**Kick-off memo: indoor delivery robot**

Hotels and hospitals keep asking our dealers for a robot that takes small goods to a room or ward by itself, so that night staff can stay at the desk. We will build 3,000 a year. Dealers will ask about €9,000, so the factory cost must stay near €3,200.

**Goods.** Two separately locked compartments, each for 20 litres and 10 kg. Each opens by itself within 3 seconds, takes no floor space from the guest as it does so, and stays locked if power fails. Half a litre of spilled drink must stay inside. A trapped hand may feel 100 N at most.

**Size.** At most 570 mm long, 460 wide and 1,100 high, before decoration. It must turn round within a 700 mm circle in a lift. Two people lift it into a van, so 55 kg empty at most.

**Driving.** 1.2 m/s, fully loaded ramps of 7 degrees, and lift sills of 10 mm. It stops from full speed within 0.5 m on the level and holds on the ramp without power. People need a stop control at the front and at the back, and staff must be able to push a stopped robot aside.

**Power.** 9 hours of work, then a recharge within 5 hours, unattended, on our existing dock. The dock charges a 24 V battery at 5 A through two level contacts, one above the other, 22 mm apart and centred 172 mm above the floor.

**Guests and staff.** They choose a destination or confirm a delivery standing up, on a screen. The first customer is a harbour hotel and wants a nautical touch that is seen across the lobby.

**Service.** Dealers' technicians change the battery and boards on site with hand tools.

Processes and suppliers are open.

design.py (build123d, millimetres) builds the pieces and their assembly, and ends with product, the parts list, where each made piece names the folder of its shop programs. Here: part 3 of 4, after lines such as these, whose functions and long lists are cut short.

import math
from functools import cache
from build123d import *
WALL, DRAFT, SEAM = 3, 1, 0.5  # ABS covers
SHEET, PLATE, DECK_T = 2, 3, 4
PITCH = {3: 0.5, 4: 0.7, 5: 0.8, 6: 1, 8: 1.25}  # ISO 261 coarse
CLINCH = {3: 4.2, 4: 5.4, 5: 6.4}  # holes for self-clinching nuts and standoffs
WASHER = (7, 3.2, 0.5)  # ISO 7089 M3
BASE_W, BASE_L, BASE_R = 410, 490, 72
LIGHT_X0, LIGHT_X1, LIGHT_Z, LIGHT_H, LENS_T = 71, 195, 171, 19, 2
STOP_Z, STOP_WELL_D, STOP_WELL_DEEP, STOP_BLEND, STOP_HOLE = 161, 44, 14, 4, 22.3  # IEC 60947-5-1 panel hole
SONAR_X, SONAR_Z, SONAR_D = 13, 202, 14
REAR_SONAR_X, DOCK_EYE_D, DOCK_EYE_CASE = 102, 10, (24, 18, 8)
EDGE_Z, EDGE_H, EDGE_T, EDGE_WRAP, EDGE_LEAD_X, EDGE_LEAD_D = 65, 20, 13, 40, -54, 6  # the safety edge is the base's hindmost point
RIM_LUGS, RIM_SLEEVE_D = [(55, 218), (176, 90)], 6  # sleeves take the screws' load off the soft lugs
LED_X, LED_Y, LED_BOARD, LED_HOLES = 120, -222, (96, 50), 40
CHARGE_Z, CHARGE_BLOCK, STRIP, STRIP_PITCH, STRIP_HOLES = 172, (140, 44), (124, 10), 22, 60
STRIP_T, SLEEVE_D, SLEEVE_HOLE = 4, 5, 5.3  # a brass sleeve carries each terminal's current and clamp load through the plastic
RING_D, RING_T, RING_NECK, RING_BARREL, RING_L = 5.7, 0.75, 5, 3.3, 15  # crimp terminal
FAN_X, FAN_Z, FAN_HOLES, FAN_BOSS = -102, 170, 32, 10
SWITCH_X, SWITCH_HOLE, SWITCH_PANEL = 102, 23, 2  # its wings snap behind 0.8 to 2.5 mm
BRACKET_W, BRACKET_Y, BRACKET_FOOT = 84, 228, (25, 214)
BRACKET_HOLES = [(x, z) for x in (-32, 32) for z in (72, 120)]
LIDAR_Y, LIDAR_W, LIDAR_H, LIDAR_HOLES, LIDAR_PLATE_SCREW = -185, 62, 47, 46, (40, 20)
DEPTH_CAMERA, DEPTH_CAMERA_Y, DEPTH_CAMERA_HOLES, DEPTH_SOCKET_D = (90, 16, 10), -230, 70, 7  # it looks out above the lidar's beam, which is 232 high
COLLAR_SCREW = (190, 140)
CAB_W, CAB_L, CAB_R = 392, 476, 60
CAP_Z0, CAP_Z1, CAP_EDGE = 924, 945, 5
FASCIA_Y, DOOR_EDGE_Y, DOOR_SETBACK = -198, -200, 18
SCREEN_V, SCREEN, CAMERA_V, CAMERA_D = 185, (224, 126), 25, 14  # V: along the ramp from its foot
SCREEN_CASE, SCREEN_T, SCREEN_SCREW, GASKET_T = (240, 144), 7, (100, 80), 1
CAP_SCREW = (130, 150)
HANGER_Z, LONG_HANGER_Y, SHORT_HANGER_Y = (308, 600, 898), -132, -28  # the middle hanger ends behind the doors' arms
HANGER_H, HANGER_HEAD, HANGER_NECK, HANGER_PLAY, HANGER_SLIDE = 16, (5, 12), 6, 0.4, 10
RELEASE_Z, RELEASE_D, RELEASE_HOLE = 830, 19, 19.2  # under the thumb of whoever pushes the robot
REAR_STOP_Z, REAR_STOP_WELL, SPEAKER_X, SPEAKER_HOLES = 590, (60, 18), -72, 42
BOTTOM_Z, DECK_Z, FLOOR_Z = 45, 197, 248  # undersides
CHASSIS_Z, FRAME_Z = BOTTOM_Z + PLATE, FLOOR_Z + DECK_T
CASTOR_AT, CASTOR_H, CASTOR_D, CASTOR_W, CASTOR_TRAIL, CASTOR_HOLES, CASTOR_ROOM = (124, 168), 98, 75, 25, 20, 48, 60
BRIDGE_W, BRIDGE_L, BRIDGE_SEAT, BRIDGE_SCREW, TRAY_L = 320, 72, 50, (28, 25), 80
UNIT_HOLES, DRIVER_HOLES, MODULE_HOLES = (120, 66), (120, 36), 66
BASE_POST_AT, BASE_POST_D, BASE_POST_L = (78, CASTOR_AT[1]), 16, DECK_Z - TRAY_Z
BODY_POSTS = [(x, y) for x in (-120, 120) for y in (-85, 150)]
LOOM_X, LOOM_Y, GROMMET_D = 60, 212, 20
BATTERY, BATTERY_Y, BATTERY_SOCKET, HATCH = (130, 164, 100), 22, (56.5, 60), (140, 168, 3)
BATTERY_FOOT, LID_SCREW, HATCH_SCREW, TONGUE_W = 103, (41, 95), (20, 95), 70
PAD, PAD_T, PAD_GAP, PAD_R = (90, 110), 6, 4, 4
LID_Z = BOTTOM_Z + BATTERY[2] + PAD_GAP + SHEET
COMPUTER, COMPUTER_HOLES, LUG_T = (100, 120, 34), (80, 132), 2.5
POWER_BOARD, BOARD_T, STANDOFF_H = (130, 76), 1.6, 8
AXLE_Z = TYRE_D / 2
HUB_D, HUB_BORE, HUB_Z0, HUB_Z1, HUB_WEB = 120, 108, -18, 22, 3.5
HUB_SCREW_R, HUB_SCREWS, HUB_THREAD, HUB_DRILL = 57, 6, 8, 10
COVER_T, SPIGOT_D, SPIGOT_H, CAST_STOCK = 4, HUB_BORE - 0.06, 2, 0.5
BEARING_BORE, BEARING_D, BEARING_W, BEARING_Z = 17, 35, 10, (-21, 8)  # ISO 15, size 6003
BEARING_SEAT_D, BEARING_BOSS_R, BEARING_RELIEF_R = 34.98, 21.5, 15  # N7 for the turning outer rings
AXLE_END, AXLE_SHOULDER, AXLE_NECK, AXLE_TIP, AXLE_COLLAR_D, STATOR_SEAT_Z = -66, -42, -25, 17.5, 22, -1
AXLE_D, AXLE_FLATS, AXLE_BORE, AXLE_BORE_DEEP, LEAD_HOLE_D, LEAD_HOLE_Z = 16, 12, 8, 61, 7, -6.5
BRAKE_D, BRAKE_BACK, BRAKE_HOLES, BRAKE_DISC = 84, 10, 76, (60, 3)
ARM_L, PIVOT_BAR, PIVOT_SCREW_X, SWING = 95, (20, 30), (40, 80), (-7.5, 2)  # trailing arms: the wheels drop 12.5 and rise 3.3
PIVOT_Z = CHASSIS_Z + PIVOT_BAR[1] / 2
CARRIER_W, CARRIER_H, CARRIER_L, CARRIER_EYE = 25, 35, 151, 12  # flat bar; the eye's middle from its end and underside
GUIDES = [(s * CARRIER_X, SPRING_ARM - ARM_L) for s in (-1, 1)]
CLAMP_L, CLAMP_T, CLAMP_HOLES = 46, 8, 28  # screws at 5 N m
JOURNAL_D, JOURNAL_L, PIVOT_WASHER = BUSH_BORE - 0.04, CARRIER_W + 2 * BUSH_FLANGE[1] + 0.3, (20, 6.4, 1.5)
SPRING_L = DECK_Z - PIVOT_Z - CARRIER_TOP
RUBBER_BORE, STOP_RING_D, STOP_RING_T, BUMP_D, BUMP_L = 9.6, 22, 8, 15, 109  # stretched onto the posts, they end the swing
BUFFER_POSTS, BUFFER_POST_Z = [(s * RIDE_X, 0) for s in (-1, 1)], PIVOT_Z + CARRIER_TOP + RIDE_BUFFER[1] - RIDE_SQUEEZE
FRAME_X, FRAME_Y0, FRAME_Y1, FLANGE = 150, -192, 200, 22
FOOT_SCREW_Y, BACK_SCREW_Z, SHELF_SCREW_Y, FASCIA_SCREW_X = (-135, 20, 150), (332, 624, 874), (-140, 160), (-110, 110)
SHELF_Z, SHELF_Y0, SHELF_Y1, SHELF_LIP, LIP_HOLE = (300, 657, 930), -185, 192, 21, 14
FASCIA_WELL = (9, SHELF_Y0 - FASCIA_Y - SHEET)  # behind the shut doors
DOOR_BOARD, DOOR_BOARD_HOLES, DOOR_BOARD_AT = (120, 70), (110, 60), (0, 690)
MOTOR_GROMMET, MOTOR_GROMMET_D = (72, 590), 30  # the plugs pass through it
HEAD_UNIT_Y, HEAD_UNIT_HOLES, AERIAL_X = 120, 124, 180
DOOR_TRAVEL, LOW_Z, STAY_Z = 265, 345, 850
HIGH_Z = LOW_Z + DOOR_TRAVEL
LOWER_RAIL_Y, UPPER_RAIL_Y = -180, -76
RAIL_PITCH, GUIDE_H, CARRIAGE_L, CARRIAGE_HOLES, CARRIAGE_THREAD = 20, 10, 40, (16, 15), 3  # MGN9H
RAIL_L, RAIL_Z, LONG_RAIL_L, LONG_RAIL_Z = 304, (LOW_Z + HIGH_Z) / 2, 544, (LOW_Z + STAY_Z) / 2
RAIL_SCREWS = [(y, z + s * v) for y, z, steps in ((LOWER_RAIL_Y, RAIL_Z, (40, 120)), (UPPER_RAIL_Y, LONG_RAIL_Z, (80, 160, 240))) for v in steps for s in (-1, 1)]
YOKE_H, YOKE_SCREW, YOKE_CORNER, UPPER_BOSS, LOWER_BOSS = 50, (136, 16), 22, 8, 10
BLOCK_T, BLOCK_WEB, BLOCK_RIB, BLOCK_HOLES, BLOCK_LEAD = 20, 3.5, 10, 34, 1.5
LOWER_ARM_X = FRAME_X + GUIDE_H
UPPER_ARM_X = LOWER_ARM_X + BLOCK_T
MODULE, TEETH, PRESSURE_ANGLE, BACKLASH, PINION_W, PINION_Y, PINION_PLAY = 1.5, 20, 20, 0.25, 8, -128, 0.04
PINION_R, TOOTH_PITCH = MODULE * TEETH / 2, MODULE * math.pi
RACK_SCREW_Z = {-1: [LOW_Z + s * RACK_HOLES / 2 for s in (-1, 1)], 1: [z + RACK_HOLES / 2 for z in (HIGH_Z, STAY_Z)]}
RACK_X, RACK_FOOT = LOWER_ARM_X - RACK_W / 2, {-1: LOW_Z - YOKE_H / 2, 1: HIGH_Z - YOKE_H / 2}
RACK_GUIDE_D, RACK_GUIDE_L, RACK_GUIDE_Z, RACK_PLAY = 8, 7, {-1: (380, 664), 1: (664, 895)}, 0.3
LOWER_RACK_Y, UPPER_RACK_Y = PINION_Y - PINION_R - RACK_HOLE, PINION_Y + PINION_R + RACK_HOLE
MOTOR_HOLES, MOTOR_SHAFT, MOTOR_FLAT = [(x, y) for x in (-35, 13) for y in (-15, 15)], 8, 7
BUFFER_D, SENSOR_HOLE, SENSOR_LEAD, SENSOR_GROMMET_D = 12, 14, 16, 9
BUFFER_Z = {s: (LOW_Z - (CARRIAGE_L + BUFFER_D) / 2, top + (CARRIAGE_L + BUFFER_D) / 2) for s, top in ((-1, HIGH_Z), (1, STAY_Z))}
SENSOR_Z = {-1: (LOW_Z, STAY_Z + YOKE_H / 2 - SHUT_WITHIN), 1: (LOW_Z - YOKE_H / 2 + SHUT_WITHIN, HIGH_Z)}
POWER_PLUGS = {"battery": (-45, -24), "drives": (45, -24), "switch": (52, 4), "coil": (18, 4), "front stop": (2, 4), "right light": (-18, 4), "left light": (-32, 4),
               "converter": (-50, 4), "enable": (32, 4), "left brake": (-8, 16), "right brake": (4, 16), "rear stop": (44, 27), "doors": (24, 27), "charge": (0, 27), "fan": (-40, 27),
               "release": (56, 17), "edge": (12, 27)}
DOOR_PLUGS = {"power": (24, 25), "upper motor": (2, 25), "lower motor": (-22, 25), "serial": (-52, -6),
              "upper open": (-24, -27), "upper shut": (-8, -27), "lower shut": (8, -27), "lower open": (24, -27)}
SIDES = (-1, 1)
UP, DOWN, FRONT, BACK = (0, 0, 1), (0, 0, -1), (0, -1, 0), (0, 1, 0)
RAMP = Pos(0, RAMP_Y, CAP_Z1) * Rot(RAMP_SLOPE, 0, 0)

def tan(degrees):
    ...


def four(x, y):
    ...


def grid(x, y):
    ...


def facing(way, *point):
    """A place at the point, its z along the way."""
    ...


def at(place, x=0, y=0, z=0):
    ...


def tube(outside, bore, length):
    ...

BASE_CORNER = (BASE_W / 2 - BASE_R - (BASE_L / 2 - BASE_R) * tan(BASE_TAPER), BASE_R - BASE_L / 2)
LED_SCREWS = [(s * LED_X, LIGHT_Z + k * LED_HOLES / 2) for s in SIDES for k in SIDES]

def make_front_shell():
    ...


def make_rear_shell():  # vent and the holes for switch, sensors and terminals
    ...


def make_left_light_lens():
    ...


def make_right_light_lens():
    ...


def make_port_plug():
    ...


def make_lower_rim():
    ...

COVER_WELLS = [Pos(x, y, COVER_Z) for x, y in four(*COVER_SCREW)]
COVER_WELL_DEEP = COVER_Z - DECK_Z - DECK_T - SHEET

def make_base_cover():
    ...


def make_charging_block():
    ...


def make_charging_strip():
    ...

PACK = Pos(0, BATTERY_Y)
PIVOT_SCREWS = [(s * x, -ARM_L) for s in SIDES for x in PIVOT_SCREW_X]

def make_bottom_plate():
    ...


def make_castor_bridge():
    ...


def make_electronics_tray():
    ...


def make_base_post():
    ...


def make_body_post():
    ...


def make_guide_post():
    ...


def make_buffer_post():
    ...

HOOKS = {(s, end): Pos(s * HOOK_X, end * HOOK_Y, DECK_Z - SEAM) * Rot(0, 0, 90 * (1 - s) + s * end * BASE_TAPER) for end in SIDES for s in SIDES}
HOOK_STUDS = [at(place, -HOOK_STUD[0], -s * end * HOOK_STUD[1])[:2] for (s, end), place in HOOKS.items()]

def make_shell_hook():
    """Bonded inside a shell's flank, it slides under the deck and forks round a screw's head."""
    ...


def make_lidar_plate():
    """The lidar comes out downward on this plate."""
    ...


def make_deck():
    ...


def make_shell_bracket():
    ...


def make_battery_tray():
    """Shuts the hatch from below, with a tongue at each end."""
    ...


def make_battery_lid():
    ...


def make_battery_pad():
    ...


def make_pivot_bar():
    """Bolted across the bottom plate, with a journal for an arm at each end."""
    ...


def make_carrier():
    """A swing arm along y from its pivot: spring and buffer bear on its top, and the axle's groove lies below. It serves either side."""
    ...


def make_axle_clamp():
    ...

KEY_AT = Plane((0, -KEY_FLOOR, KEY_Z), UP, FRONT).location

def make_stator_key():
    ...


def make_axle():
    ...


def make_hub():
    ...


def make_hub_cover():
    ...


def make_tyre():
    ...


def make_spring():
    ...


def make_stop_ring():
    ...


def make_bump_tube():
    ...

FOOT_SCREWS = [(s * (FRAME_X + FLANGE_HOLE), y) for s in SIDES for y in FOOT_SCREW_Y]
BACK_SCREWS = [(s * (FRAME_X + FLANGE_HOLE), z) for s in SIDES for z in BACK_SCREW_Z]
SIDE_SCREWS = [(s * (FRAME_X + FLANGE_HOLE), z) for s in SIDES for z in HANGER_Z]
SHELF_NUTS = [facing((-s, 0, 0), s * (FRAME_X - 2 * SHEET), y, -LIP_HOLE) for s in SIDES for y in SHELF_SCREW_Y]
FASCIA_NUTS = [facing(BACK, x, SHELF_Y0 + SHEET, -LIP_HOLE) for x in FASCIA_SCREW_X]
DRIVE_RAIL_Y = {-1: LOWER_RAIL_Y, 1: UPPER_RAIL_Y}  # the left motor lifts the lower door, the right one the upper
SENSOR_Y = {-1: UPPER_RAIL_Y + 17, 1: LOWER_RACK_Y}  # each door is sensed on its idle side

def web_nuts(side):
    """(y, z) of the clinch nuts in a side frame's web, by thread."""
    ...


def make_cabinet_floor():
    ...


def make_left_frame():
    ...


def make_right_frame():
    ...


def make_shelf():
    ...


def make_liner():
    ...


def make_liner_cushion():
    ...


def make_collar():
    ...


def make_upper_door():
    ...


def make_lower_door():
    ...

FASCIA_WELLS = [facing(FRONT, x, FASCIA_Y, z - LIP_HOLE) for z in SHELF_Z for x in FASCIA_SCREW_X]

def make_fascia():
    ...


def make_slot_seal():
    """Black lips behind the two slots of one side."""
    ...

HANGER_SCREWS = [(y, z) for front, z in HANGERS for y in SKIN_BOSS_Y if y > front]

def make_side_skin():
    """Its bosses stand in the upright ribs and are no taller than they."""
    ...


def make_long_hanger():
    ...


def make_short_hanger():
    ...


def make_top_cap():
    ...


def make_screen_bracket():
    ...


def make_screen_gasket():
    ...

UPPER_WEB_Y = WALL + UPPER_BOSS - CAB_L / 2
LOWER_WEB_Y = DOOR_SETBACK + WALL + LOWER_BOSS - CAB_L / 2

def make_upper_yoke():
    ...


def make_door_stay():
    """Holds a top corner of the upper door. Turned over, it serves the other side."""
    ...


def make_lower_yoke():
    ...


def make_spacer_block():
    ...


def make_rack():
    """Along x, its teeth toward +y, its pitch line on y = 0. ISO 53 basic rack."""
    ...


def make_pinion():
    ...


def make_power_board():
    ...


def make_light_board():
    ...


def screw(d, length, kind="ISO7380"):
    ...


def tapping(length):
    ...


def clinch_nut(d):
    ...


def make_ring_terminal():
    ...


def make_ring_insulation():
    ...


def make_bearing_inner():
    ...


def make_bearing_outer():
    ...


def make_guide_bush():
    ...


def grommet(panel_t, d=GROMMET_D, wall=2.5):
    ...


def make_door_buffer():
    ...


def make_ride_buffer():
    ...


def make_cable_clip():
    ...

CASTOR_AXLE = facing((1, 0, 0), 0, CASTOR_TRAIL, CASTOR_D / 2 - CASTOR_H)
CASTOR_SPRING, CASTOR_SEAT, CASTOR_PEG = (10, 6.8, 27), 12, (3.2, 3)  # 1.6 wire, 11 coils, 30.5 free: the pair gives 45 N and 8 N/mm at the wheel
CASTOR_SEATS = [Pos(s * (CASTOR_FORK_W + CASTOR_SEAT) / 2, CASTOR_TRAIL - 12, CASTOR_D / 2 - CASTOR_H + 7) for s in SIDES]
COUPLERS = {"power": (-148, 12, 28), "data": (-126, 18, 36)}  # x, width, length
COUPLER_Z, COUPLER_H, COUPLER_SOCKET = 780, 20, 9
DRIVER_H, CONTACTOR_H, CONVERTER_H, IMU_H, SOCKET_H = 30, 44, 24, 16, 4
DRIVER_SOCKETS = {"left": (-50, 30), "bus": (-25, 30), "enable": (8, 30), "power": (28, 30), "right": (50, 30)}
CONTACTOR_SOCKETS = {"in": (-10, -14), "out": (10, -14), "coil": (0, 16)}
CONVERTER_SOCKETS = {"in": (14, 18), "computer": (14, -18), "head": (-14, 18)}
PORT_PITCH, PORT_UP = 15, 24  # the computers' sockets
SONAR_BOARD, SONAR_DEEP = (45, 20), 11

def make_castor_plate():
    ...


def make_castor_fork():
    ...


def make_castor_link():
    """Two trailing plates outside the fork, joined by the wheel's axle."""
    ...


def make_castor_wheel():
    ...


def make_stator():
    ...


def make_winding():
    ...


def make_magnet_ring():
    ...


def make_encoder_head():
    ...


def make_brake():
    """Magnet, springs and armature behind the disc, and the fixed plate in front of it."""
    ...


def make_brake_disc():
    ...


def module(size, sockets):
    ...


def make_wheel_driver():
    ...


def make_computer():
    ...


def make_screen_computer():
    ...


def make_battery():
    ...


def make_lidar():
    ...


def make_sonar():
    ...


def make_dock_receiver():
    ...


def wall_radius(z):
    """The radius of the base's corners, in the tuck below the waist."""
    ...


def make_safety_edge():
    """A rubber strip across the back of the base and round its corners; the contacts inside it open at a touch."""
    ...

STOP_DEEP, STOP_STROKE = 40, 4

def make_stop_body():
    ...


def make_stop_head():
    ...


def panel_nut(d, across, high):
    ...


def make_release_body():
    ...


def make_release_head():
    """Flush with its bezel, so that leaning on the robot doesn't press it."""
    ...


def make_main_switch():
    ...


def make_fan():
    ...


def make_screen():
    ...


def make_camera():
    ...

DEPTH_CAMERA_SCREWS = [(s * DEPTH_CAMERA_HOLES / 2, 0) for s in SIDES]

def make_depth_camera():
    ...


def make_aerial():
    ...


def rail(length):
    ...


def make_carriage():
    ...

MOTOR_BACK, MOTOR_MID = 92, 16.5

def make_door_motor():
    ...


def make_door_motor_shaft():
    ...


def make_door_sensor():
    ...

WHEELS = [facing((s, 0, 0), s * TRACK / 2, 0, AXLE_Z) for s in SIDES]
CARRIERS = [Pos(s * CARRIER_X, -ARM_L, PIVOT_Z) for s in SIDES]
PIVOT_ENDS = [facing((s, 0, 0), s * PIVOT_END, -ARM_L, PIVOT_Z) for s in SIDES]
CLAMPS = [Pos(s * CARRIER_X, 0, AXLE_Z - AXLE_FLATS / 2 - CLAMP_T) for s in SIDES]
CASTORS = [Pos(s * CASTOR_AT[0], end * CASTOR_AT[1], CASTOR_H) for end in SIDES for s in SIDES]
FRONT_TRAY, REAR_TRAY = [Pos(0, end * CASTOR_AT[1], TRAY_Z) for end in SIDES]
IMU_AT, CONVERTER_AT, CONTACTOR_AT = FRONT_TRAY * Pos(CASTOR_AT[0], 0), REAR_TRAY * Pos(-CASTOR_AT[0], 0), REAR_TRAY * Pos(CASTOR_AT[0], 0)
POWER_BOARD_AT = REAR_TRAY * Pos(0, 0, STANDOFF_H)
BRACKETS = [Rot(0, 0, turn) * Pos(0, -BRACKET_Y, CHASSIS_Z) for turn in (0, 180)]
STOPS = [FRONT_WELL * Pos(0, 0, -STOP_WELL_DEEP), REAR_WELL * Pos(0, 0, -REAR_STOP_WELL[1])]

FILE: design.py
TERMINALS = [facing(FRONT, s * STRIP_HOLES / 2, BASE_L / 2 - WALL, CHARGE_Z - s * STRIP_PITCH / 2) for s in SIDES]
RINGS = [p * Pos(0, 0, WASHER[2]) * Rot(0, 0, -90) for p in TERMINALS]
CHARGE_AT = facing(BACK, 0, BASE_L / 2, CHARGE_Z)
SONARS = [facing(FRONT, 0, -BASE_L / 2, SONAR_Z)] + [facing(BACK, s * REAR_SONAR_X, BASE_L / 2, SONAR_Z) for s in SIDES]
DOCK_EYE_AT = facing(BACK, 0, BASE_L / 2, SONAR_Z)
RELEASE_AT = facing(BACK, 0, CAB_L / 2, RELEASE_Z)
FAN_AT = facing(FRONT, FAN_X, BASE_L / 2 - WALL - FAN_BOSS, FAN_Z)
BACK_Y = FRAME_Y1 + SHEET
DOOR_BOARD_ON = facing(BACK, DOOR_BOARD_AT[0], FRAME_Y1 + STANDOFF_H, DOOR_BOARD_AT[1])
SPEAKER_AT = facing(BACK, SPEAKER_X, BACK_Y, REAR_STOP_Z)
SCREEN_AT = RAMP * Pos(0, SCREEN_V)
SCREEN_UNDER = -WALL - GASKET_T - SCREEN_T - SHEET
DEPTH_CAMERA_AT = Pos(0, DEPTH_CAMERA_Y, FLOOR_Z)
CARRIAGES = [facing((s, 0, 0), s * FRAME_X, LOWER_RAIL_Y, LOW_Z) for s in SIDES]
UPPER_CARRIAGES = [facing((s, 0, 0), s * FRAME_X, UPPER_RAIL_Y, z) for s in SIDES for z in (HIGH_Z, STAY_Z)]
MOTORS = [Plane((s * (FRAME_X - SHEET), PINION_Y, HIGH_Z), FRONT, (s, 0, 0)).location for s in SIDES]
SENSORS = [facing((s, 0, 0), s * FRAME_X, SENSOR_Y[s], z) for s in SIDES for z in SENSOR_Z[s]]
BUFFERS = [facing((s, 0, 0), s * FRAME_X, DRIVE_RAIL_Y[s], z) for s in SIDES for z in BUFFER_Z[s]]
RACK_GUIDES = [facing((s, 0, 0), s * FRAME_X, y, z) for s in SIDES for y, z in web_nuts(s)[4]]


def in_mesh(side, x):
    """A place on a pinion's axis, turned so that a tooth stands in a gap of the rack."""
    ahead = (TOOTH_PITCH / 2 + RACK_FOOT[side] - HIGH_Z) % TOOTH_PITCH
    return facing((side, 0, 0), side * x, PINION_Y, HIGH_Z) * Rot(0, 0, math.degrees(ahead / PINION_R) - 90)


# ======== Harness

def lead(d, colour, *corners, body="frame", moves_from=0):
    """A cable along straight runs, bent at each corner to a radius of 3.4 diameters. From the corner moves_from on, it rides on the body."""
    points = [Vector(*c) for c in corners]
    ways = [(b - a).normalized() for a, b in zip(points, points[1:])]
    through = [(0, points[0], ways[0])]
    for k, (before, after) in enumerate(zip(ways, ways[1:]), 1):
        reach = 3.4 * d * tan(before.get_angle(after) / 2)
        through += [(k, points[k] - before * reach, before), (k, points[k] + after * reach, after)]
    through.append((len(ways), points[-1], ways[-1]))
    return {"d": d, "finish": f"{colour} rubber", "through": [[body if k >= moves_from else "frame", list(p), list(way)] for k, p, way in through]}


def rising(point, z):
    return [point, (*point[:2], z)]


def power_plug(name, z, pin=0):
    return rising(at(POWER_BOARD_AT * Pos(pin, 0), *POWER_PLUGS[name], BOARD_T), z)


def door_plug(name):
    return [at(DOOR_BOARD_ON, *DOOR_PLUGS[name], z) for z in (BOARD_T, PLUG_OFF)]


def driver_plug(name, z, pin=0):
    return rising(at(FRONT_TRAY * Pos(pin, 0), *DRIVER_SOCKETS[name], DRIVER_H + SOCKET_H), z)


def battery_plug(side, pin=0):
    """Over to the side and down into a loop, which lets the pack be lowered until its plugs are below the hatch."""
    y, top = BATTERY_Y + BATTERY_SOCKET[1] + pin, LID_Z + 20
    return [*rising((side * BATTERY_SOCKET[0], y, BOTTOM_Z + BATTERY[2] + SOCKET_H), top), *hanging((side * 90, y, top), (side * 124, y, top - 10))]


def hanging(start, end):
    """A service loop between two points."""
    return [*rising(start, LOOP_Z), *rising(end, LOOP_Z)[::-1]]


def contactor_plug(name, z):
    return rising(at(CONTACTOR_AT, *CONTACTOR_SOCKETS[name], CONTACTOR_H + SOCKET_H), z)


def converter_plug(name, z):
    return rising(at(CONVERTER_AT, *CONVERTER_SOCKETS[name], CONVERTER_H + SOCKET_H), z)


def computer_plug(end, port, out=25):
    return [(port * PORT_PITCH, BATTERY_Y + end * (COMPUTER[1] / 2 + SOCKET_H + y), LID_Z + PORT_UP) for y in (0, out)]


def head_plug(end, port, out):
    return [(port * PORT_PITCH, HEAD_UNIT_Y + end * (38 + SOCKET_H + y), SHELF_Z[-1] + 10) for y in (0, out)]


POLES = ((-1, "red"), (1, "black"))
RUN_X, RUN_LANE, RUN_Z = 66, 6, DECK_Z - 8  # the runs under the deck keep 20 mm inboard of the springs
RUN_CLIP_Y = (60, 0, -60, -190)
LOOP_Y, LOOP_Z, LOOP_LAYER, PLUG_OFF = 217, 62, 5, 17
CLIP_X, CLIP_Z = 140, {-1: (440, 700), 1: (440, 500, 740)}


def loom(side, lane, top, y=LOOM_Y):
    """Up through the neck, and on along the back plate through its clips."""
    return [(side * (LOOM_X + lane), y, z) for z in (LID_Z + PORT_UP, 320)] + [(side * (CLIP_X + lane), y, z) for z in (400, top)]


def coupler_plug(name, end):
    x, _, length = COUPLERS[name]
    return [(x, BACK_Y + COUPLER_H / 2, COUPLER_Z + end * (length / 2 + out)) for out in (-COUPLER_SOCKET, 25)]


def through_back(x, z):
    return [(MOTOR_GROMMET[0] + x, y, MOTOR_GROMMET[1] + z) for y in (FRAME_Y1 + STANDOFF_H + PLUG_OFF, 150)]


def under_deck(side, lane, up=0):
    """Forward through the deck's clips."""
    return [(side * (RUN_X + lane * RUN_LANE), y, RUN_Z + up) for y in (110, -85)]


def front_clip(side, up=0, lane=-1):
    """Inside the front post and through the foremost clip, from which a loop hangs behind the front shell."""
    return [(side * (RUN_X + lane * RUN_LANE), y, RUN_Z + up) for y in (-145, RUN_CLIP_Y[-1] - 16)]


def on_shelf(*places):
    return [(x, y, SHELF_Z[-1] + 2) for x, y in places]

def harness():
    sensor_x, motor_x, right_y = FRAME_X + 4, FRAME_X - SHEET - MOTOR_MID, SENSOR_Y[1]
    sensor = lambda k: [at(SENSORS[k], x, 0, 4) for x in (SENSOR_LEAD, 6)]
    sonar_y, sonar_z = BASE_L / 2 - SONAR_DEEP - BOARD_T, SONAR_Z - 9
    cables = [
        *[lead(4.5, colour, *battery_plug(-1, 3.6 * pole), *power_plug("battery", 161, -3.6 * pole)[::-1]) for pole, colour in POLES],
        lead(3, "grey", *battery_plug(1), (100, 110, 175), *computer_plug(1, 2)[::-1]),
        lead(4.5, "red", *power_plug("drives", 172, -3.6), *contactor_plug("in", 172)[::-1]),
        lead(4.5, "red", *contactor_plug("out", RUN_Z + 2.5), (130, 125, RUN_Z + 2.5), *under_deck(1, -1, 2.5), *driver_plug("power", RUN_Z + 2.5, -2.5)[::-1]),
        lead(4.5, "black", *power_plug("drives", 160, 3.6), *under_deck(1, -1, -2.5), *driver_plug("power", RUN_Z - 2.5, 2.5)[::-1]),
        lead(3, "yellow", *power_plug("enable", RUN_Z + 2), *under_deck(1, 0, 2), (60, -110, 175), *driver_plug("enable", 175)[::-1]),
        lead(4, "red", *power_plug("switch", 145), *hanging((38, LOOP_Y, 145), (66, LOOP_Y, 150)), (SWITCH_X, 200, FAN_Z), (SWITCH_X, BASE_L / 2 - 22, FAN_Z)),
        lead(3, "yellow", *power_plug("coil", 166), (60, 184, 166), *contactor_plug("coil", 166)[::-1]),
        lead(4, "yellow", *power_plug("front stop", RUN_Z), *under_deck(-1, -1), *front_clip(-1), *hanging((-28, -LOOP_Y, 180), (28, -LOOP_Y, STOP_Z)),
             (28, -170, STOP_Z), (0, -170, STOP_Z), at(STOPS[0], z=-STOP_DEEP)),
        lead(3.5, "yellow", *power_plug("release", 150), *loom(1, 0, 800, LOOM_Y - 5), (110, LOOP_Y, 800), (110, LOOP_Y, 690), (80, LOOP_Y, 690), (80, LOOP_Y, RELEASE_Z),
             (RELEASE_D / 2 - 1.5, LOOP_Y, RELEASE_Z)),
        lead(2.5, "yellow", *power_plug("edge", 155), *[(x, LOOP_Y + LOOP_LAYER, z) for x, z in ((55, 165), (55, EDGE_Z), (EDGE_LEAD_X, EDGE_Z))],
             (EDGE_LEAD_X, wall_radius(EDGE_Z) - BASE_CORNER[1], EDGE_Z)),
        lead(3, "grey", *computer_plug(1, 1, 50), *hanging((12, LOOP_Y - LOOP_LAYER, 182), (-10, LOOP_Y - LOOP_LAYER, sonar_z)), (-10, BASE_L / 2 - WALL - DOCK_EYE_CASE[2], sonar_z)),
        lead(4, "yellow", *power_plug("rear stop", 160), *loom(1, 3, 530), *through_back(0, -8), (MOTOR_GROMMET[0], 20, 560), (0, 20, 560), (0, 130, REAR_STOP_Z), at(STOPS[1], z=-STOP_DEEP)),
        lead(4, "red", *power_plug("doors", 175), *loom(1, -3, 640), at(DOOR_BOARD_ON, 90, DOOR_PLUGS["power"][1], PLUG_OFF), *door_plug("power")[::-1]),
        lead(4, "red", *power_plug("converter", 155), (-66, 186, 155), *converter_plug("in", 155)[::-1]),
        *[lead(1.2, colour, *power_plug("fan", 140 + pole, pole), *hanging((-42, LOOP_Y + pole, 140 + pole), (-58, LOOP_Y + pole, 140 + pole)),
               *rising(at(FAN_AT, pole, -20, 5), 140 + pole)[::-1]) for pole, colour in POLES],
        lead(4, "red", *converter_plug("computer", 175), *computer_plug(1, -2, 35)[::-1]),
        lead(4, "red", *converter_plug("head", 175), *loom(-1, 3, 715), *coupler_plug("power", -1)[::-1]),
        lead(4, "red", *coupler_plug("power", 1), (-30, LOOM_Y, 895), *head_plug(1, -2, 50)[::-1]),
        lead(5, "blue", *computer_plug(1, -1, 100), *loom(-1, -3, 715), *coupler_plug("data", -1)[::-1]),
        lead(5, "blue", *coupler_plug("data", 1), (-15, LOOM_Y, 880), *head_plug(1, -1, 50)[::-1]),
        lead(3, "grey", *computer_plug(1, 0, 70), (-15, 195, 160), *[(-LOOM_X, LOOM_Y - 5, z) for z in (160, 267)], *[(-LOOM_X, y, FRAME_Z + 2) for y in (150, -150)],
             (-20, -200, 268), *rising(at(DEPTH_CAMERA_AT, z=DECK_T + SOCKET_H), 268)[::-1]),
        lead(4, "grey", *computer_plug(-1, -2), *driver_plug("bus", 156)[::-1]),
        lead(3, "grey", *computer_plug(-1, 1), *front_clip(1, -3)[:1], *hanging((RUN_X - RUN_LANE, LOOP_LAYER - LOOP_Y, RUN_Z - 3), (-20, LOOP_LAYER - LOOP_Y, 176)),
             (-10, 10 - sonar_y, sonar_z), (-10, -sonar_y, sonar_z)),
        lead(4, "grey", *computer_plug(-1, 0), (0, LIDAR_Y, 180), (0, LIDAR_Y, DECK_Z)),
        lead(3, "grey", *computer_plug(-1, 2), *rising(at(IMU_AT, 0, 10, IMU_H + SOCKET_H), 175)[::-1]),
        lead(3, "grey", *door_plug("serial"), (-25, LOOM_Y + 8, 840), (15, LOOM_Y, 890), *head_plug(1, 1, 50)[::-1]),
        lead(2, "black", at(SPEAKER_AT, 0, -26, 2), (SPEAKER_X, BACK_Y + 2, 740), (0, BACK_Y + 2, 890), *head_plug(1, 0, 42)[::-1]),
        lead(2, "grey", *door_plug("upper open"), *through_back(-7, -3), (-100, 60, 592), (-sensor_x, 20, 595), (-sensor_x, -20, 580), (-sensor_x, -40, 530), (-sensor_x, -40, 390), *sensor(0)),
        lead(2, "grey", *door_plug("upper shut"), *through_back(0, 8), (-100, 60, 600), (-sensor_x, 20, 600), (-sensor_x, -25, 640), (-sensor_x, -25, sensor(1)[0][2]), *sensor(1)),
        lead(2, "grey", *door_plug("lower shut"), *through_back(7, -3), (140, right_y, 565), (140, right_y, sensor(2)[0][2]), *sensor(2)),
        lead(2, "grey", *door_plug("lower open"), *through_back(0, -2), (100, right_y, sensor(3)[0][2]), *sensor(3)),
        lead(3, "grey", *head_plug(-1, 0, 20), *on_shelf((-100, 45), (-100, -60), (-70, -60), (-70, 20)), (0, 20, 939), at(SCREEN_AT, 0, 36, SCREEN_UNDER - 2.2)),
        lead(2, "grey", *head_plug(-1, 1, 20), *on_shelf((30, 20), (140, 20), (140, -100), (30, -100), (30, -150)), at(RAMP, 0, CAMERA_V + 22, -6), at(RAMP, 0, CAMERA_V + 10, -6))]
    for s, name, wheel, ring in zip(SIDES, ("left", "right"), WHEELS, RINGS):
        terminal, arm, stripped = at(ring, RING_NECK + 4, 0, RING_BARREL / 2), f"{name} carrier", LEAD_HOLE_Z - 10
        cables += [
            lead(6, "black", *driver_plug(name, 162), (s * 72.5, -90, 162), (s * 72.5, -60, AXLE_Z), (s * 72.5, 0, AXLE_Z), at(wheel, z=stripped), body=arm, moves_from=3),
            *[lead(d, colour, at(wheel, u, v, stripped), at(wheel, u, v, LEAD_HOLE_Z - u), at(wheel, 17, v, LEAD_HOLE_Z - u), body=arm)
              for (u, v), d, colour in zip(four(1.1, 1.1), (2.4, 1.7, 1.7, 1.7), ("grey", "yellow", "green", "blue"))],  # the sensors' cores, and the three phases
            lead(1, "grey", *[at(wheel, u, v, LEAD_HOLE_Z) for u, v in ((19, 9), (19, 18), (-18, 18), (-23, 11), (-23, 6))], body=arm),
            lead(3, "black", *power_plug(f"{name} brake", 183), under_deck(s, 0, -2)[0], (s * RUN_X, 36, RUN_Z - 2), (s * 123, 55, 170), (s * 123, 40, 135),
                 *[at(wheel, BRAKE_D / 2 + up, 0, AXLE_SHOULDER + 5) for up in (15, 0)], body=arm, moves_from=5),
            *[lead(1.4, colour, *power_plug(f"{name} light", RUN_Z + pole, pole), *under_deck(s, 1, pole), *front_clip(s, pole, 0),
                   *hanging((s * 54, pole - LOOP_Y, 175), (s * 42, pole - LOOP_Y, 150 + pole)), *[(s * LED_X - pole, y, LIGHT_Z) for y in (LED_Y + 16, LED_Y)]) for pole, colour in POLES],
            lead(2.5, "grey", at(DOCK_EYE_AT, s * DOCK_EYE_CASE[0] / 2, 0, -WALL - DOCK_EYE_CASE[2] / 2), (s * (REAR_SONAR_X - SONAR_BOARD[0] / 2), sonar_y + BOARD_T, SONAR_Z)),
            lead(2.8, dict(POLES)[s], *power_plug("charge", 134, 2 * s), *hanging((6 * s, LOOP_Y, 134), (terminal[0], LOOP_Y, terminal[2] - 16)), *rising(terminal, terminal[2] - 16)[::-1]),
            lead(4, "black", *door_plug("lower motor" if s < 0 else "upper motor"), *through_back(4 * s, 3)[:1], (MOTOR_GROMMET[0] + 4 * s, 120, MOTOR_GROMMET[1] + 3),
                 (s * motor_x, 10, HIGH_Z), (s * motor_x, PINION_Y + MOTOR_BACK, HIGH_Z)),
            lead(1.4, "black", *head_plug(-1, 2 * s, 14), *on_shelf((s * 80, 64), (s * 80, 135), (s * 110, 135), (s * 110, 64)), (s * 150, 64, SHELF_Z[-1] + 10),
                 (s * (AERIAL_X - 7), 64, CAP_Z1 - WALL - 1.2))]
    return cables


# ======== Words of the product list

def copies(name, first, last=None):
    """Copies 1 to first, or first to last."""
    return [f"{name}-{k}" for k in (range(first, last + 1) if last else range(1, first + 1))]


def lot(name, size, k):
    """The kth lot of so many copies."""
    return copies(name, size * (k - 1) + 1, size * k)


def made(material, finish, *names):
    return {name: {"folder": name.lower().replace(" ", "_"), "material": material, "finish": finish} for name in names}


def standard(size, *names):
    return {name: {"bought": size} for name in names}


def bought(name, material, finish, grams, **more):
    return {"bought": name, "material": material, "finish": finish, "grams": grams, **more}


def thread(d, places, z0, z1, male=False, pitch=None):
    return [{"male": male, "d": d, "pitch": pitch or PITCH[d], "from": [x, y, z0], "to": [x, y, z1]} for x, y in places]


def put(what, way=None, travel=25):
    step = {"put": [what] if isinstance(what, str) else what}
    return {**step, "from": way, "travel": travel} if way else step


def reach_in(what, *moves):
    """Put in by straight moves (way, length), counted from the seat outward."""
    return {"put": what, "path": [list(Vector(way) * length) for way, length in moves]}


def group(name, *steps):
    return {"group": name, "steps": list(steps)}


def drive_unit_steps(k, s):
    out, inward = (s, 0, 0), (-s, 0, 0)
    bearing = lambda n: [f"Bearing inner-{n}", f"Bearing outer-{n}"]
    return [group(f"rotor {k}", put(f"Hub-{k}"), put(f"Tyre-{k}", out, 60), put(bearing(2 * k), inward, 50), put(f"Magnet ring-{k}", inward, 50)),
            group(f"stator {k}", put(f"Axle-{k}"), put(f"Lead sleeve-{k}", UP), put(f"Stator key-{k}", (0, s, 0)), put([f"Stator-{k}", f"Winding-{k}"], out, 50), put(f"Encoder head-{k}", inward, 70)),
            group(f"cover {k}", put(f"Hub cover-{k}"), put(bearing(2 * k - 1), out), put(f"Encoder ring-{k}", out)),
            group(f"wheel {k}", put(f"@rotor {k}"), put(f"@stator {k}", inward, 60), put(f"@cover {k}", inward, 70), put(lot("Hub screw", HUB_SCREWS, k), inward, 60)),
            group(f"drive {k}", put(f"Carrier-{k}"), *[put(bush, (end, 0, 0)) for bush, end in zip(lot("Guide bush", 2, k), SIDES)],
                  put([f"Brake-{k}", f"Brake disc-{k}"], out), put(lot("Brake screw", 2, k), out, 40), put(f"@wheel {k}", out, 60),
                  put(f"Axle clamp-{k}", DOWN, 80), put(lot("Clamp screw", 2, k), DOWN, 90))]


def bridge_steps(k, tray, *more):
    castors = [put([f"Castor {part}-{n}" for part in ("plate", "fork", "link", "wheel")] + lot("Castor spring", 2, n), DOWN, 60) for n in (2 * k - 1, 2 * k)]
    return group(f"bridge {k}", put(f"Castor bridge-{k}"), put(lot("Bridge nut", 4, k) + lot("Castor nut", 8, k), UP, 50),
                 put(tray, UP), put(lot("Base post", 2, k), UP), put(lot("Post screw", 2, k), DOWN, 70),
                 *castors, put(lot("Castor screw", 8, k), DOWN, 100), *more)


def side_steps(k, s, frame):
    out, inward, upper = (s, 0, 0), (-s, 0, 0), lot("Upper carriage", 2, k)
    return group(frame.lower(), put(f"{frame}-1"), put(lot("Web nut", len(web_nuts(s)[3]), k) + lot("Rack guide nut", 2, k), inward),
                 put(lot("Back nut", 3, k) + lot("Side nut", 3, k), FRONT, 420), put(lot("Rack guide", 2, k), out, 40), put(lot("Rack guide screw", 2, k), out, 40),
                 put([f"Rail-{k}", f"Carriage-{k}"], out, 40), put([f"Long rail-{k}", *upper], out, 40),
                 {**put(lot("Rail screw", len(RAIL_SCREWS), k), out, 40), "aside": {f"Carriage-{k}": [0, 0, 50], upper[1]: [0, 0, -50]}},
                 put(lot("Door buffer", 2, k), out, 40), put(lot("Door sensor", 2, k), out, 40), put(lot("Sensor screw", 2, k) + lot("Buffer screw", 2, k), out, 40),
                 put([f"Door motor-{k}", f"Door motor shaft-{k}"], inward, 40), put(lot("Motor screw", 4, k), out, 40),
                 *[step for n in (2 * k - 1, 2 * k) for step in (put(f"Spacer block-{n}", out, 40), put(lot("Upper carriage screw", 4, n), out, 40))])


def shelf_steps(k, *more):
    return group(f"shelf {k}", put(f"Shelf-{k}"), *[reach_in(lot("Shelf nut", 2, n), ((-s, 0, 0), 10), (DOWN, 25)) for n, s in zip((2 * k - 1, 2 * k), SIDES)],
                 reach_in(lot("Fascia nut", 2, k), (BACK, 10), (DOWN, 25)), *more)


def side_skin_steps(k, s):
    """The hangers are screwed to the skin on the bench. It is hooked into the frame, slid forward and screwed from behind."""
    inward = (-s, 0, 0)
    return [group(f"side {k}", put(f"Side skin-{k}"), put([*lot("Long hanger", 2, k), f"Short hanger-{k}"], inward), put(lot("Hanger screw", len(HANGER_SCREWS), k), inward, 60)),
            reach_in([f"@side {k}"], (BACK, HANGER_SLIDE), ((s, 0, 0), 80)), put(lot("Side screw", 3, k), BACK, 60)]


def rack_steps(k, s, screws):
    """The rack is tightened on feelers against both its guides, which set it parallel to the rail; the pinion then slides into mesh."""
    return [put(f"Rack-{k}", UP, 630), put(copies(screws, 2), (s, 0, 0), 60), put(f"Pinion-{k}", (s, 0, 0), 60)]


if __name__ == "__main__":
    castor_plate, castor_fork, castor_link, castor_wheel = make_castor_plate(), make_castor_fork(), make_castor_link(), make_castor_wheel()
    bridge, tray, base_post, body_post, guide_post = make_castor_bridge(), make_electronics_tray(), make_base_post(), make_body_post(), make_guide_post()
    carrier, clamp, bush, spring, stop_ring, bump_tube = make_carrier(), make_axle_clamp(), make_guide_bush(), make_spring(), make_stop_ring(), make_bump_tube()
    axle, hub, hub_cover, tyre, stator, winding, magnets = make_axle(), make_hub(), make_hub_cover(), make_tyre(), make_stator(), make_winding(), make_magnet_ring()
    light_board, rim, bracket, strip, brake, brake_disc = make_light_board(), make_lower_rim(), make_shell_bracket(), make_charging_strip(), make_brake(), make_brake_disc()
    shelf, liner, cushion, side_skin, seal = make_shelf(), make_liner(), make_liner_cushion(), make_side_skin(), make_slot_seal()
    short_rail, long_rail, carriage, stay = rail(RAIL_L), rail(LONG_RAIL_L), make_carriage(), make_door_stay()
    rack, pinion, block, motor = make_rack(), make_pinion(), make_spacer_block(), make_door_motor()
    hook, washer, buffer_post, long_hanger, short_hanger = make_shell_hook(), tube(*WASHER), make_buffer_post(), make_long_hanger(), make_short_hanger()
    assembly = Compound(children=[
        Pos(0, 0, BOTTOM_Z) * make_bottom_plate(),  # Bottom plate-1
        *[Pos(0, end * CASTOR_AT[1], CHASSIS_Z) * bridge for end in SIDES],  # Castor bridge
        *[facing(DOWN, x, end * CASTOR_AT[1] + y, BOTTOM_Z) * screw(5, 8) for end in SIDES for x, y in four(*BRIDGE_SCREW)],  # Bridge screw
        *[Pos(x, end * CASTOR_AT[1] + y, CHASSIS_Z + PLATE) * clinch_nut(5) for end in SIDES for x, y in four(*BRIDGE_SCREW)],  # Bridge nut
        *[p * castor_plate for p in CASTORS],  # Castor plate
        *[p * castor_fork for p in CASTORS],  # Castor fork
        *[p * castor_link for p in CASTORS],  # Castor link
        *[p * seat * tube(*CASTOR_SPRING) for p in CASTORS for seat in CASTOR_SEATS],  # Castor spring
        *[p * CASTOR_AXLE * castor_wheel for p in CASTORS],  # Castor wheel
        *[p * facing(DOWN, x, y, -LUG_T) * screw(5, 8) for p in CASTORS for x, y in grid(CASTOR_HOLES, CASTOR_HOLES)],  # Castor screw
        *[p * Pos(x, y, PLATE) * clinch_nut(5) for p in CASTORS for x, y in grid(CASTOR_HOLES, CASTOR_HOLES)],  # Castor nut
        *[p * Pos(0, 0, -DECK_T) * tray for p in (FRONT_TRAY, REAR_TRAY)],  # Electronics tray
        *[p * Pos(s * BASE_POST_AT[0], 0) * base_post for p in (FRONT_TRAY, REAR_TRAY) for s in SIDES],  # Base post
        *[p * facing(DOWN, s * BASE_POST_AT[0], 0, -PLATE - DECK_T) * screw(6, 16) for p in (FRONT_TRAY, REAR_TRAY) for s in SIDES],  # Post screw
        *[Pos(x, y, CHASSIS_Z) * guide_post for x, y in GUIDES],  # Guide post
        *[facing(DOWN, x, y, BOTTOM_Z) * screw(6, 16) for x, y in GUIDES],  # Guide screw
        *[Pos(x, y, CHASSIS_Z) * stop_ring for x, y in GUIDES],  # Stop ring
        *[Pos(x, y, DECK_Z - BUMP_L) * bump_tube for x, y in GUIDES],  # Bump tube
        *[Pos(x, y, DECK_Z - SPRING_L) * spring for x, y in GUIDES],  # Spring
        *[p * carrier for p in CARRIERS],  # Carrier
        *[p * facing((s, 0, 0), s * CARRIER_W / 2, 0, 0) * bush for p in CARRIERS for s in SIDES],  # Guide bush
        Pos(0, -ARM_L, PIVOT_Z) * make_pivot_bar(),  # Pivot bar-1
        *[facing(DOWN, x, y, BOTTOM_Z) * screw(6, 16) for x, y in PIVOT_SCREWS],  # Pivot bar screw
        *[p * tube(*PIVOT_WASHER) for p in PIVOT_ENDS],  # Pivot washer
        *[p * Pos(0, 0, PIVOT_WASHER[2]) * screw(6, 12) for p in PIVOT_ENDS],  # Pivot screw
        *[p * clamp for p in CLAMPS],  # Axle clamp
        *[p * facing(DOWN, 0, s * CLAMP_HOLES / 2, 0) * screw(6, 20) for p in CLAMPS for s in SIDES],  # Clamp screw
        *[p * brake for p in WHEELS],  # Brake
        *[p * brake_disc for p in WHEELS],  # Brake disc
        *[p * Pos(0, s * BRAKE_HOLES / 2, AXLE_SHOULDER + BRAKE_BACK) * screw(4, 16, "ISO4762") for p in WHEELS for s in SIDES],  # Brake screw
        *[p * axle for p in WHEELS],  # Axle
        *[p * facing((1, 0, 0), AXLE_BORE / 2 - 1, 0, LEAD_HOLE_Z) * tube(LEAD_HOLE_D + 0.4, LEAD_HOLE_D - 1, 10) for p in WHEELS],  # Lead sleeve
        *[p * KEY_AT * make_stator_key() for p in WHEELS],  # Stator key
        *[p * stator for p in WHEELS],  # Stator
        *[p * winding for p in WHEELS],  # Winding
        *[p * Pos(-23.5, 0, STATOR_SEAT_Z) * make_encoder_head() for p in WHEELS],  # Encoder head
        *[p * Pos(0, 0, BEARING_Z[0] + BEARING_W - 3) * tube(52, 2 * BEARING_BOSS_R + 0.45, 3) for p in WHEELS],  # Encoder ring
        *[p * Pos(0, 0, z) * make_bearing_inner() for p in WHEELS for z in BEARING_Z],  # Bearing inner
        *[p * Pos(0, 0, z) * make_bearing_outer() for p in WHEELS for z in BEARING_Z],  # Bearing outer
        *[p * magnets for p in WHEELS],  # Magnet ring
        *[p * hub for p in WHEELS],  # Hub
        *[p * hub_cover for p in WHEELS],  # Hub cover
        *[p * Rot(0, 0, k * 360 / HUB_SCREWS) * facing(DOWN, HUB_SCREW_R, 0, HUB_Z0 - COVER_T) * screw(3, 10) for p in WHEELS for k in range(HUB_SCREWS)],  # Hub screw
        *[p * tyre for p in WHEELS],  # Tyre
        PACK * Pos(0, 0, BOTTOM_Z - SHEET) * make_battery_tray(),  # Battery tray-1
        PACK * Pos(0, 0, BOTTOM_Z) * make_battery(),  # Battery-1
        PACK * Pos(0, 0, LID_Z - SHEET - PAD_T) * make_battery_pad(),  # Battery pad-1
        PACK * Pos(0, 0, CHASSIS_Z) * make_battery_lid(),  # Battery lid-1
        *[PACK * facing(DOWN, x, y, BOTTOM_Z) * screw(4, 8) for x, y in four(*LID_SCREW)],  # Lid screw
        *[PACK * facing(DOWN, x, y, BOTTOM_Z - SHEET) * screw(4, 10) for x, y in four(*HATCH_SCREW)],  # Hatch screw
        *[PACK * Pos(x, y, CHASSIS_Z + SHEET) * clinch_nut(4) for x, y in four(*LID_SCREW) + four(*HATCH_SCREW)],  # Lid nut
        *[PACK * facing(DOWN, x, y, LID_Z - SHEET) * clinch_nut(3) for x, y in grid(*COMPUTER_HOLES)],  # Computer nut
        PACK * Pos(0, 0, LID_Z) * make_computer(),  # Navigation computer-1
        *[PACK * Pos(x, y, LID_Z + LUG_T) * screw(3, 6) for x, y in grid(*COMPUTER_HOLES)],  # Computer screw
        FRONT_TRAY * make_wheel_driver(),  # Wheel driver-1
        *[FRONT_TRAY * Pos(x, y, LUG_T) * screw(3, 6) for x, y in grid(*DRIVER_HOLES)],  # Driver screw
        IMU_AT * module((36, 40, IMU_H), {"bus": (0, 10)}),  # Inertial unit-1
        CONVERTER_AT * module((56, 52, CONVERTER_H), CONVERTER_SOCKETS),  # Converter-1
        CONTACTOR_AT * module((40, 50, CONTACTOR_H), CONTACTOR_SOCKETS),  # Contactor-1
        *[p * Pos(0, s * MODULE_HOLES / 2, LUG_T) * screw(3, 6) for p in (IMU_AT, CONVERTER_AT, CONTACTOR_AT) for s in SIDES],  # Module screw
        *[REAR_TRAY * Pos(x, y, -DECK_T) * tube(CLINCH[3], 3, DECK_T + STANDOFF_H) for x, y in grid(*UNIT_HOLES)],  # Power standoff
        POWER_BOARD_AT * make_power_board(),  # Power board-1
        *[p * Pos(x, y, BOARD_T) * screw(3, 6) for p, holes in ((POWER_BOARD_AT, UNIT_HOLES), (DOOR_BOARD_ON, DOOR_BOARD_HOLES)) for x, y in grid(*holes)],  # Board screw
        Pos(0, 0, DECK_Z) * make_deck(),  # Deck-1
        *[Pos(x, y, DECK_Z + DECK_T) * screw(6, 16) for x, y in GUIDES + four(*BASE_POST_AT)],  # Deck screw
        *[Pos(x, y, BUFFER_POST_Z) * buffer_post for x, y in BUFFER_POSTS],  # Buffer post
        *[Pos(x, y, DECK_Z + DECK_T) * screw(6, 16) for x, y in BUFFER_POSTS],  # Buffer post screw
        *[Pos(x, y, BUFFER_POST_Z) * make_ride_buffer() for x, y in BUFFER_POSTS],  # Ride buffer
        Pos(0, LIDAR_Y, DECK_Z) * make_lidar(),  # Lidar-1
        Pos(0, LIDAR_Y, DECK_Z - SHEET) * make_lidar_plate(),  # Lidar plate-1
        *[facing(DOWN, x, LIDAR_Y + y, DECK_Z - SHEET) * screw(4, 6) for x, y in four(*LIDAR_PLATE_SCREW)],  # Lidar plate screw
        *[facing(DOWN, x, LIDAR_Y + y, DECK_Z - SHEET) * screw(3, 8) for x, y in grid(LIDAR_HOLES, LIDAR_HOLES)],  # Lidar screw
        *[Pos(x, y, DECK_Z + DECK_T) * body_post for x, y in BODY_POSTS],  # Body post
        *[facing(way, x, y, z) * screw(8, 16) for way, z in ((DOWN, DECK_Z), (UP, FRAME_Z)) for x, y in BODY_POSTS],  # Body screw
        *[Pos(s * LOOM_X, LOOM_Y, z) * grommet(DECK_T) for z in (DECK_Z, FLOOR_Z) for s in SIDES],  # Loom grommet
        *[facing(DOWN, s * RUN_X, y, DECK_Z) * make_cable_clip() for s in SIDES for y in RUN_CLIP_Y],  # Deck clip
        make_base_cover(),  # Base cover-1
        *[p * Pos(0, 0, -COVER_WELL_DEEP) * screw(4, 6) for p in COVER_WELLS],  # Cover screw
        make_front_shell(),  # Front shell-1
        make_rear_shell(),  # Rear shell-1
        *[p * bracket for p in BRACKETS],  # Shell bracket
        *[p * facing(BACK, x, SHEET, z - CHASSIS_Z) * tapping(9.5) for p in BRACKETS for x, z in BRACKET_HOLES],  # Shell screw
        *[facing(DOWN, x, y, BOTTOM_Z) * screw(4, 8) for x, y in four(*BRACKET_FOOT)],  # Bracket screw
        *[p * Pos(s * BRACKET_FOOT[0], BRACKET_Y - BRACKET_FOOT[1], SHEET) * clinch_nut(4) for p in BRACKETS for s in SIDES],  # Bracket nut
        *[p * hook for p in HOOKS.values()],  # Shell hook
        *[facing(DOWN, x, y, DECK_Z) * screw(4, 6, "ISO4762") for x, y in HOOK_STUDS],  # Hook screw
        make_left_light_lens(),  # Left light lens-1
        make_right_light_lens(),  # Right light lens-1
        *[facing(FRONT, s * LED_X, LED_Y, LIGHT_Z) * light_board for s in SIDES],  # Light board
        *[facing(BACK, x, LED_Y, z) * tapping(9.5) for x, z in LED_SCREWS],  # Light screw
        make_port_plug(),  # Port plug-1
        *[p * make_sonar() for p in SONARS],  # Ultrasonic sensor
        DOCK_EYE_AT * make_dock_receiver(),  # Dock receiver-1
        make_safety_edge(),  # Safety edge-1
        *[p * make_stop_body() for p in STOPS],  # Stop switch
        *[p * make_stop_head() for p in STOPS],  # Stop button
        *[p * Pos(0, 0, -WALL) * panel_nut(22, 27, 5) for p in STOPS],  # Stop nut
        RELEASE_AT * make_release_body(),  # Release switch-1
        RELEASE_AT * make_release_head(),  # Release button-1
        RELEASE_AT * Pos(0, 0, -WALL) * panel_nut(RELEASE_D, 22, 3),  # Release nut-1
        facing(BACK, SWITCH_X, BASE_L / 2, FAN_Z) * make_main_switch(),  # Main switch-1
        FAN_AT * make_fan(),  # Fan-1
        *[FAN_AT * Pos(x, y, 10) * tapping(19) for x, y in grid(FAN_HOLES, FAN_HOLES)],  # Fan screw
        CHARGE_AT * make_charging_block(),  # Charging block-1
        *[CHARGE_AT * Pos(0, s * STRIP_PITCH / 2, WALL - 1) * strip for s in SIDES],  # Charging strip
        *[p * Pos(-s * STRIP_HOLES, 0) * screw(3, 8) for s, p in zip(SIDES, TERMINALS)],  # Strip screw

        *[p * Rot(180, 0, 0) * tube(SLEEVE_D, WASHER[1], 2 * WALL - 1) for p in TERMINALS],  # Terminal sleeve
        *[p * washer for p in TERMINALS],  # Terminal washer
        *[p * make_ring_terminal() for p in RINGS],  # Ring terminal
        *[p * make_ring_insulation() for p in RINGS],  # Ring insulation
        *[p * Pos(0, 0, WASHER[2] + RING_T) * screw(3, 10) for p in TERMINALS],  # Terminal screw
        *[Rot(0, 0, turn) * rim for turn in (0, 180)],  # Lower rim
        *[facing(DOWN, x, y, BOTTOM_Z - WALL) * screw(4, 8) for lug in RIM_LUGS for x, y in four(*lug)],  # Rim screw
        *[Pos(x, y, BOTTOM_Z - WALL) * tube(RIM_SLEEVE_D, 4.3, WALL) for lug in RIM_LUGS for x, y in four(*lug)],  # Rim sleeve
        *[Pos(x, y, CHASSIS_Z) * clinch_nut(4) for lug in RIM_LUGS for x, y in four(*lug)],  # Rim nut
        Pos(0, 0, FLOOR_Z) * make_cabinet_floor(),  # Cabinet floor-1
        DEPTH_CAMERA_AT * make_depth_camera(),  # Depth camera-1
        *[DEPTH_CAMERA_AT * Pos(x, y, DECK_T) * screw(3, 8) for x, y in DEPTH_CAMERA_SCREWS],  # Depth camera screw
        make_collar(),  # Collar-1
        *[facing(DOWN, x, y, FLOOR_Z) * tapping(16) for x, y in four(*COLLAR_SCREW)],  # Collar screw
        make_left_frame(),  # Left frame-1
        make_right_frame(),  # Right frame-1
        *[Pos(x, y, FRAME_Z + SHEET) * screw(5, 8) for x, y in FOOT_SCREWS],  # Foot screw
        *[facing(DOWN, x, y, FLOOR_Z) * clinch_nut(5) for x, y in FOOT_SCREWS],  # Foot nut
        *[facing((-s, 0, 0), s * (FRAME_X - SHEET), y, z) * clinch_nut(3) for s in SIDES for y, z in web_nuts(s)[3]],  # Web nut
        *[Pos(0, 0, z) * p * clinch_nut(4) for z in SHELF_Z for p in SHELF_NUTS],  # Shelf nut
        *[Pos(0, 0, z) * p * clinch_nut(4) for z in SHELF_Z for p in FASCIA_NUTS],  # Fascia nut
        *[facing(FRONT, x, FRAME_Y1 - SHEET, z) * clinch_nut(4) for x, z in SIDE_SCREWS],  # Side nut
        *[facing(FRONT, x, FRAME_Y1 - SHEET, z) * clinch_nut(4) for x, z in BACK_SCREWS],  # Back nut
        *[Pos(0, 0, z) * shelf for z in SHELF_Z],  # Shelf
        *[facing((s, 0, 0), s * FRAME_X, y, z - LIP_HOLE) * screw(4, 6) for s in SIDES for y in SHELF_SCREW_Y for z in SHELF_Z],  # Shelf screw
        *[facing((s, 0, 0), s * FRAME_X, LOWER_RAIL_Y, RAIL_Z) * short_rail for s in SIDES],  # Rail
        *[facing((s, 0, 0), s * FRAME_X, UPPER_RAIL_Y, LONG_RAIL_Z) * long_rail for s in SIDES],  # Long rail
        *[p * carriage for p in CARRIAGES],  # Carriage
        *[p * carriage for p in UPPER_CARRIAGES],  # Upper carriage
        *[facing((s, 0, 0), s * (FRAME_X + 3), y, z) * screw(3, 8, "ISO4762") for s in SIDES for y, z in RAIL_SCREWS],  # Rail screw
        *[p * make_door_buffer() for p in BUFFERS],  # Door buffer
        *[p * Pos(0, 0, 4) * screw(3, 8) for p in BUFFERS],  # Buffer screw
        *[p * make_door_sensor() for p in SENSORS],  # Door sensor
        *[p * Pos(-SENSOR_HOLE, 0, 4) * screw(3, 8) for p in SENSORS],  # Sensor screw
        *[p * Pos(SENSOR_LEAD, 0, -SHEET) * grommet(SHEET, SENSOR_GROMMET_D, 1.5) for p in SENSORS[2:]],  # Sensor grommet
        *[p * motor for p in MOTORS],  # Door motor
        *[in_mesh(s, FRAME_X - SHEET) * make_door_motor_shaft() for s in SIDES],  # Door motor shaft
        *[p * Pos(x, y, SHEET) * screw(4, 6) for p in MOTORS for x, y in MOTOR_HOLES],  # Motor screw
        *[in_mesh(s, RACK_X) * pinion for s in SIDES],  # Pinion
        *[facing((s, 0, 0), s * RACK_X, PINION_Y + s * PINION_R, RACK_FOOT[s]) * rack for s in SIDES],  # Rack
        *[p * tube(RACK_GUIDE_D, 4.02, RACK_GUIDE_L) for p in RACK_GUIDES],  # Rack guide
        *[p * Pos(0, 0, RACK_GUIDE_L) * screw(4, 12) for p in RACK_GUIDES],  # Rack guide screw
        *[p * facing(DOWN, 0, 0, -SHEET) * clinch_nut(4) for p in RACK_GUIDES],  # Rack guide nut
        make_fascia(),  # Fascia-1
        *[p * Pos(0, 0, -FASCIA_WELL[1]) * screw(4, 6) for p in FASCIA_WELLS],  # Fascia screw
        *[facing(BACK, s * (LOWER_ARM_X + UPPER_ARM_X + SHEET) / 2, FASCIA_Y + WALL, LONG_RAIL_Z) * seal for s in SIDES],  # Slot seal
        make_lower_door(),  # Lower door-1
        Pos(0, 0, LOW_Z) * make_lower_yoke(),  # Lower yoke-1
        make_upper_door(),  # Upper door-1
        Pos(0, 0, HIGH_Z) * make_upper_yoke(),  # Upper yoke-1
        *[Pos(0, 0, STAY_Z) * Rot(0, turn, 0) * stay for turn in (180, 0)],  # Door stay
        *[facing(BACK, x, y + SHEET, level + z) * tapping(9.5) for y, level in ((LOWER_WEB_Y, LOW_Z), (UPPER_WEB_Y, HIGH_Z), (UPPER_WEB_Y, STAY_Z)) for x, z in four(*YOKE_SCREW)],  # Door screw
        *[Pos(s * LOWER_ARM_X, UPPER_RAIL_Y, z) * Rot(0, 90 * (1 - s), 0) * block for s in SIDES for z in (HIGH_Z, STAY_Z)],  # Spacer block
        *[p * Pos(x, y, GUIDE_H + SHEET) * washer for p in CARRIAGES for x, y in grid(*CARRIAGE_HOLES)],  # Carriage washer
        *[p * Pos(x, y, GUIDE_H + SHEET + WASHER[2]) * screw(3, 5) for p in CARRIAGES for x, y in grid(*CARRIAGE_HOLES)],  # Lower carriage screw
        *[p * Pos(x, y, GUIDE_H + BLOCK_WEB) * screw(3, 6) for p in UPPER_CARRIAGES for x, y in grid(*CARRIAGE_HOLES)],  # Upper carriage screw
        *[p * Pos(0, s * BLOCK_HOLES / 2, GUIDE_H + BLOCK_T + SHEET) * screw(4, 8) for p in UPPER_CARRIAGES for s in SIDES],  # Arm screw
        *[facing((-1, 0, 0), -LOWER_ARM_X - SHEET, LOWER_RACK_Y, z) * screw(4, 8) for z in RACK_SCREW_Z[-1]],  # Lower rack screw
        *[facing((1, 0, 0), LOWER_ARM_X + BLOCK_WEB, UPPER_RACK_Y, z) * screw(4, 8) for z in RACK_SCREW_Z[1]],  # Upper rack screw
        Pos(0, HEAD_UNIT_Y, SHELF_Z[-1]) * make_screen_computer(),  # Screen computer-1
        *[Pos(s * HEAD_UNIT_HOLES / 2, HEAD_UNIT_Y, SHELF_Z[-1] + LUG_T) * screw(3, 6) for s in SIDES],  # Screen computer screw
        *[facing(DOWN, s * HEAD_UNIT_HOLES / 2, HEAD_UNIT_Y, SHELF_Z[-1] - SHEET) * clinch_nut(3) for s in SIDES],  # Screen computer nut
        make_top_cap(),  # Top cap-1
        *[facing(DOWN, x, y, SHELF_Z[-1] - SHEET) * tapping(9.5) for x, y in four(*CAP_SCREW)],  # Cap screw
        SCREEN_AT * Pos(0, 0, -WALL - 1.5 * GASKET_T) * make_screen_gasket(),  # Screen gasket-1
        SCREEN_AT * make_screen(),  # Screen-1
        SCREEN_AT * Pos(0, 0, SCREEN_UNDER) * make_screen_bracket(),  # Screen bracket-1
        *[SCREEN_AT * facing(DOWN, x, y, SCREEN_UNDER) * tapping(9.5) for x, y in four(*SCREEN_SCREW)],  # Screen screw
        RAMP * Pos(0, CAMERA_V) * make_camera(),  # Camera-1
        *[Pos(s * AERIAL_X, 64, CAP_Z1 - WALL) * make_aerial() for s in SIDES],  # Aerial
        *[Rot(0, 0, turn) * side_skin for turn in (180, 0)],  # Side skin
        *[Pos(0, 0, z) * Rot(0, turn, 0) * long_hanger for turn in (180, 0) for z in HANGER_Z[::2]],  # Long hanger
        *[Pos(0, 0, HANGER_Z[1]) * Rot(0, turn, 0) * short_hanger for turn in (180, 0)],  # Short hanger
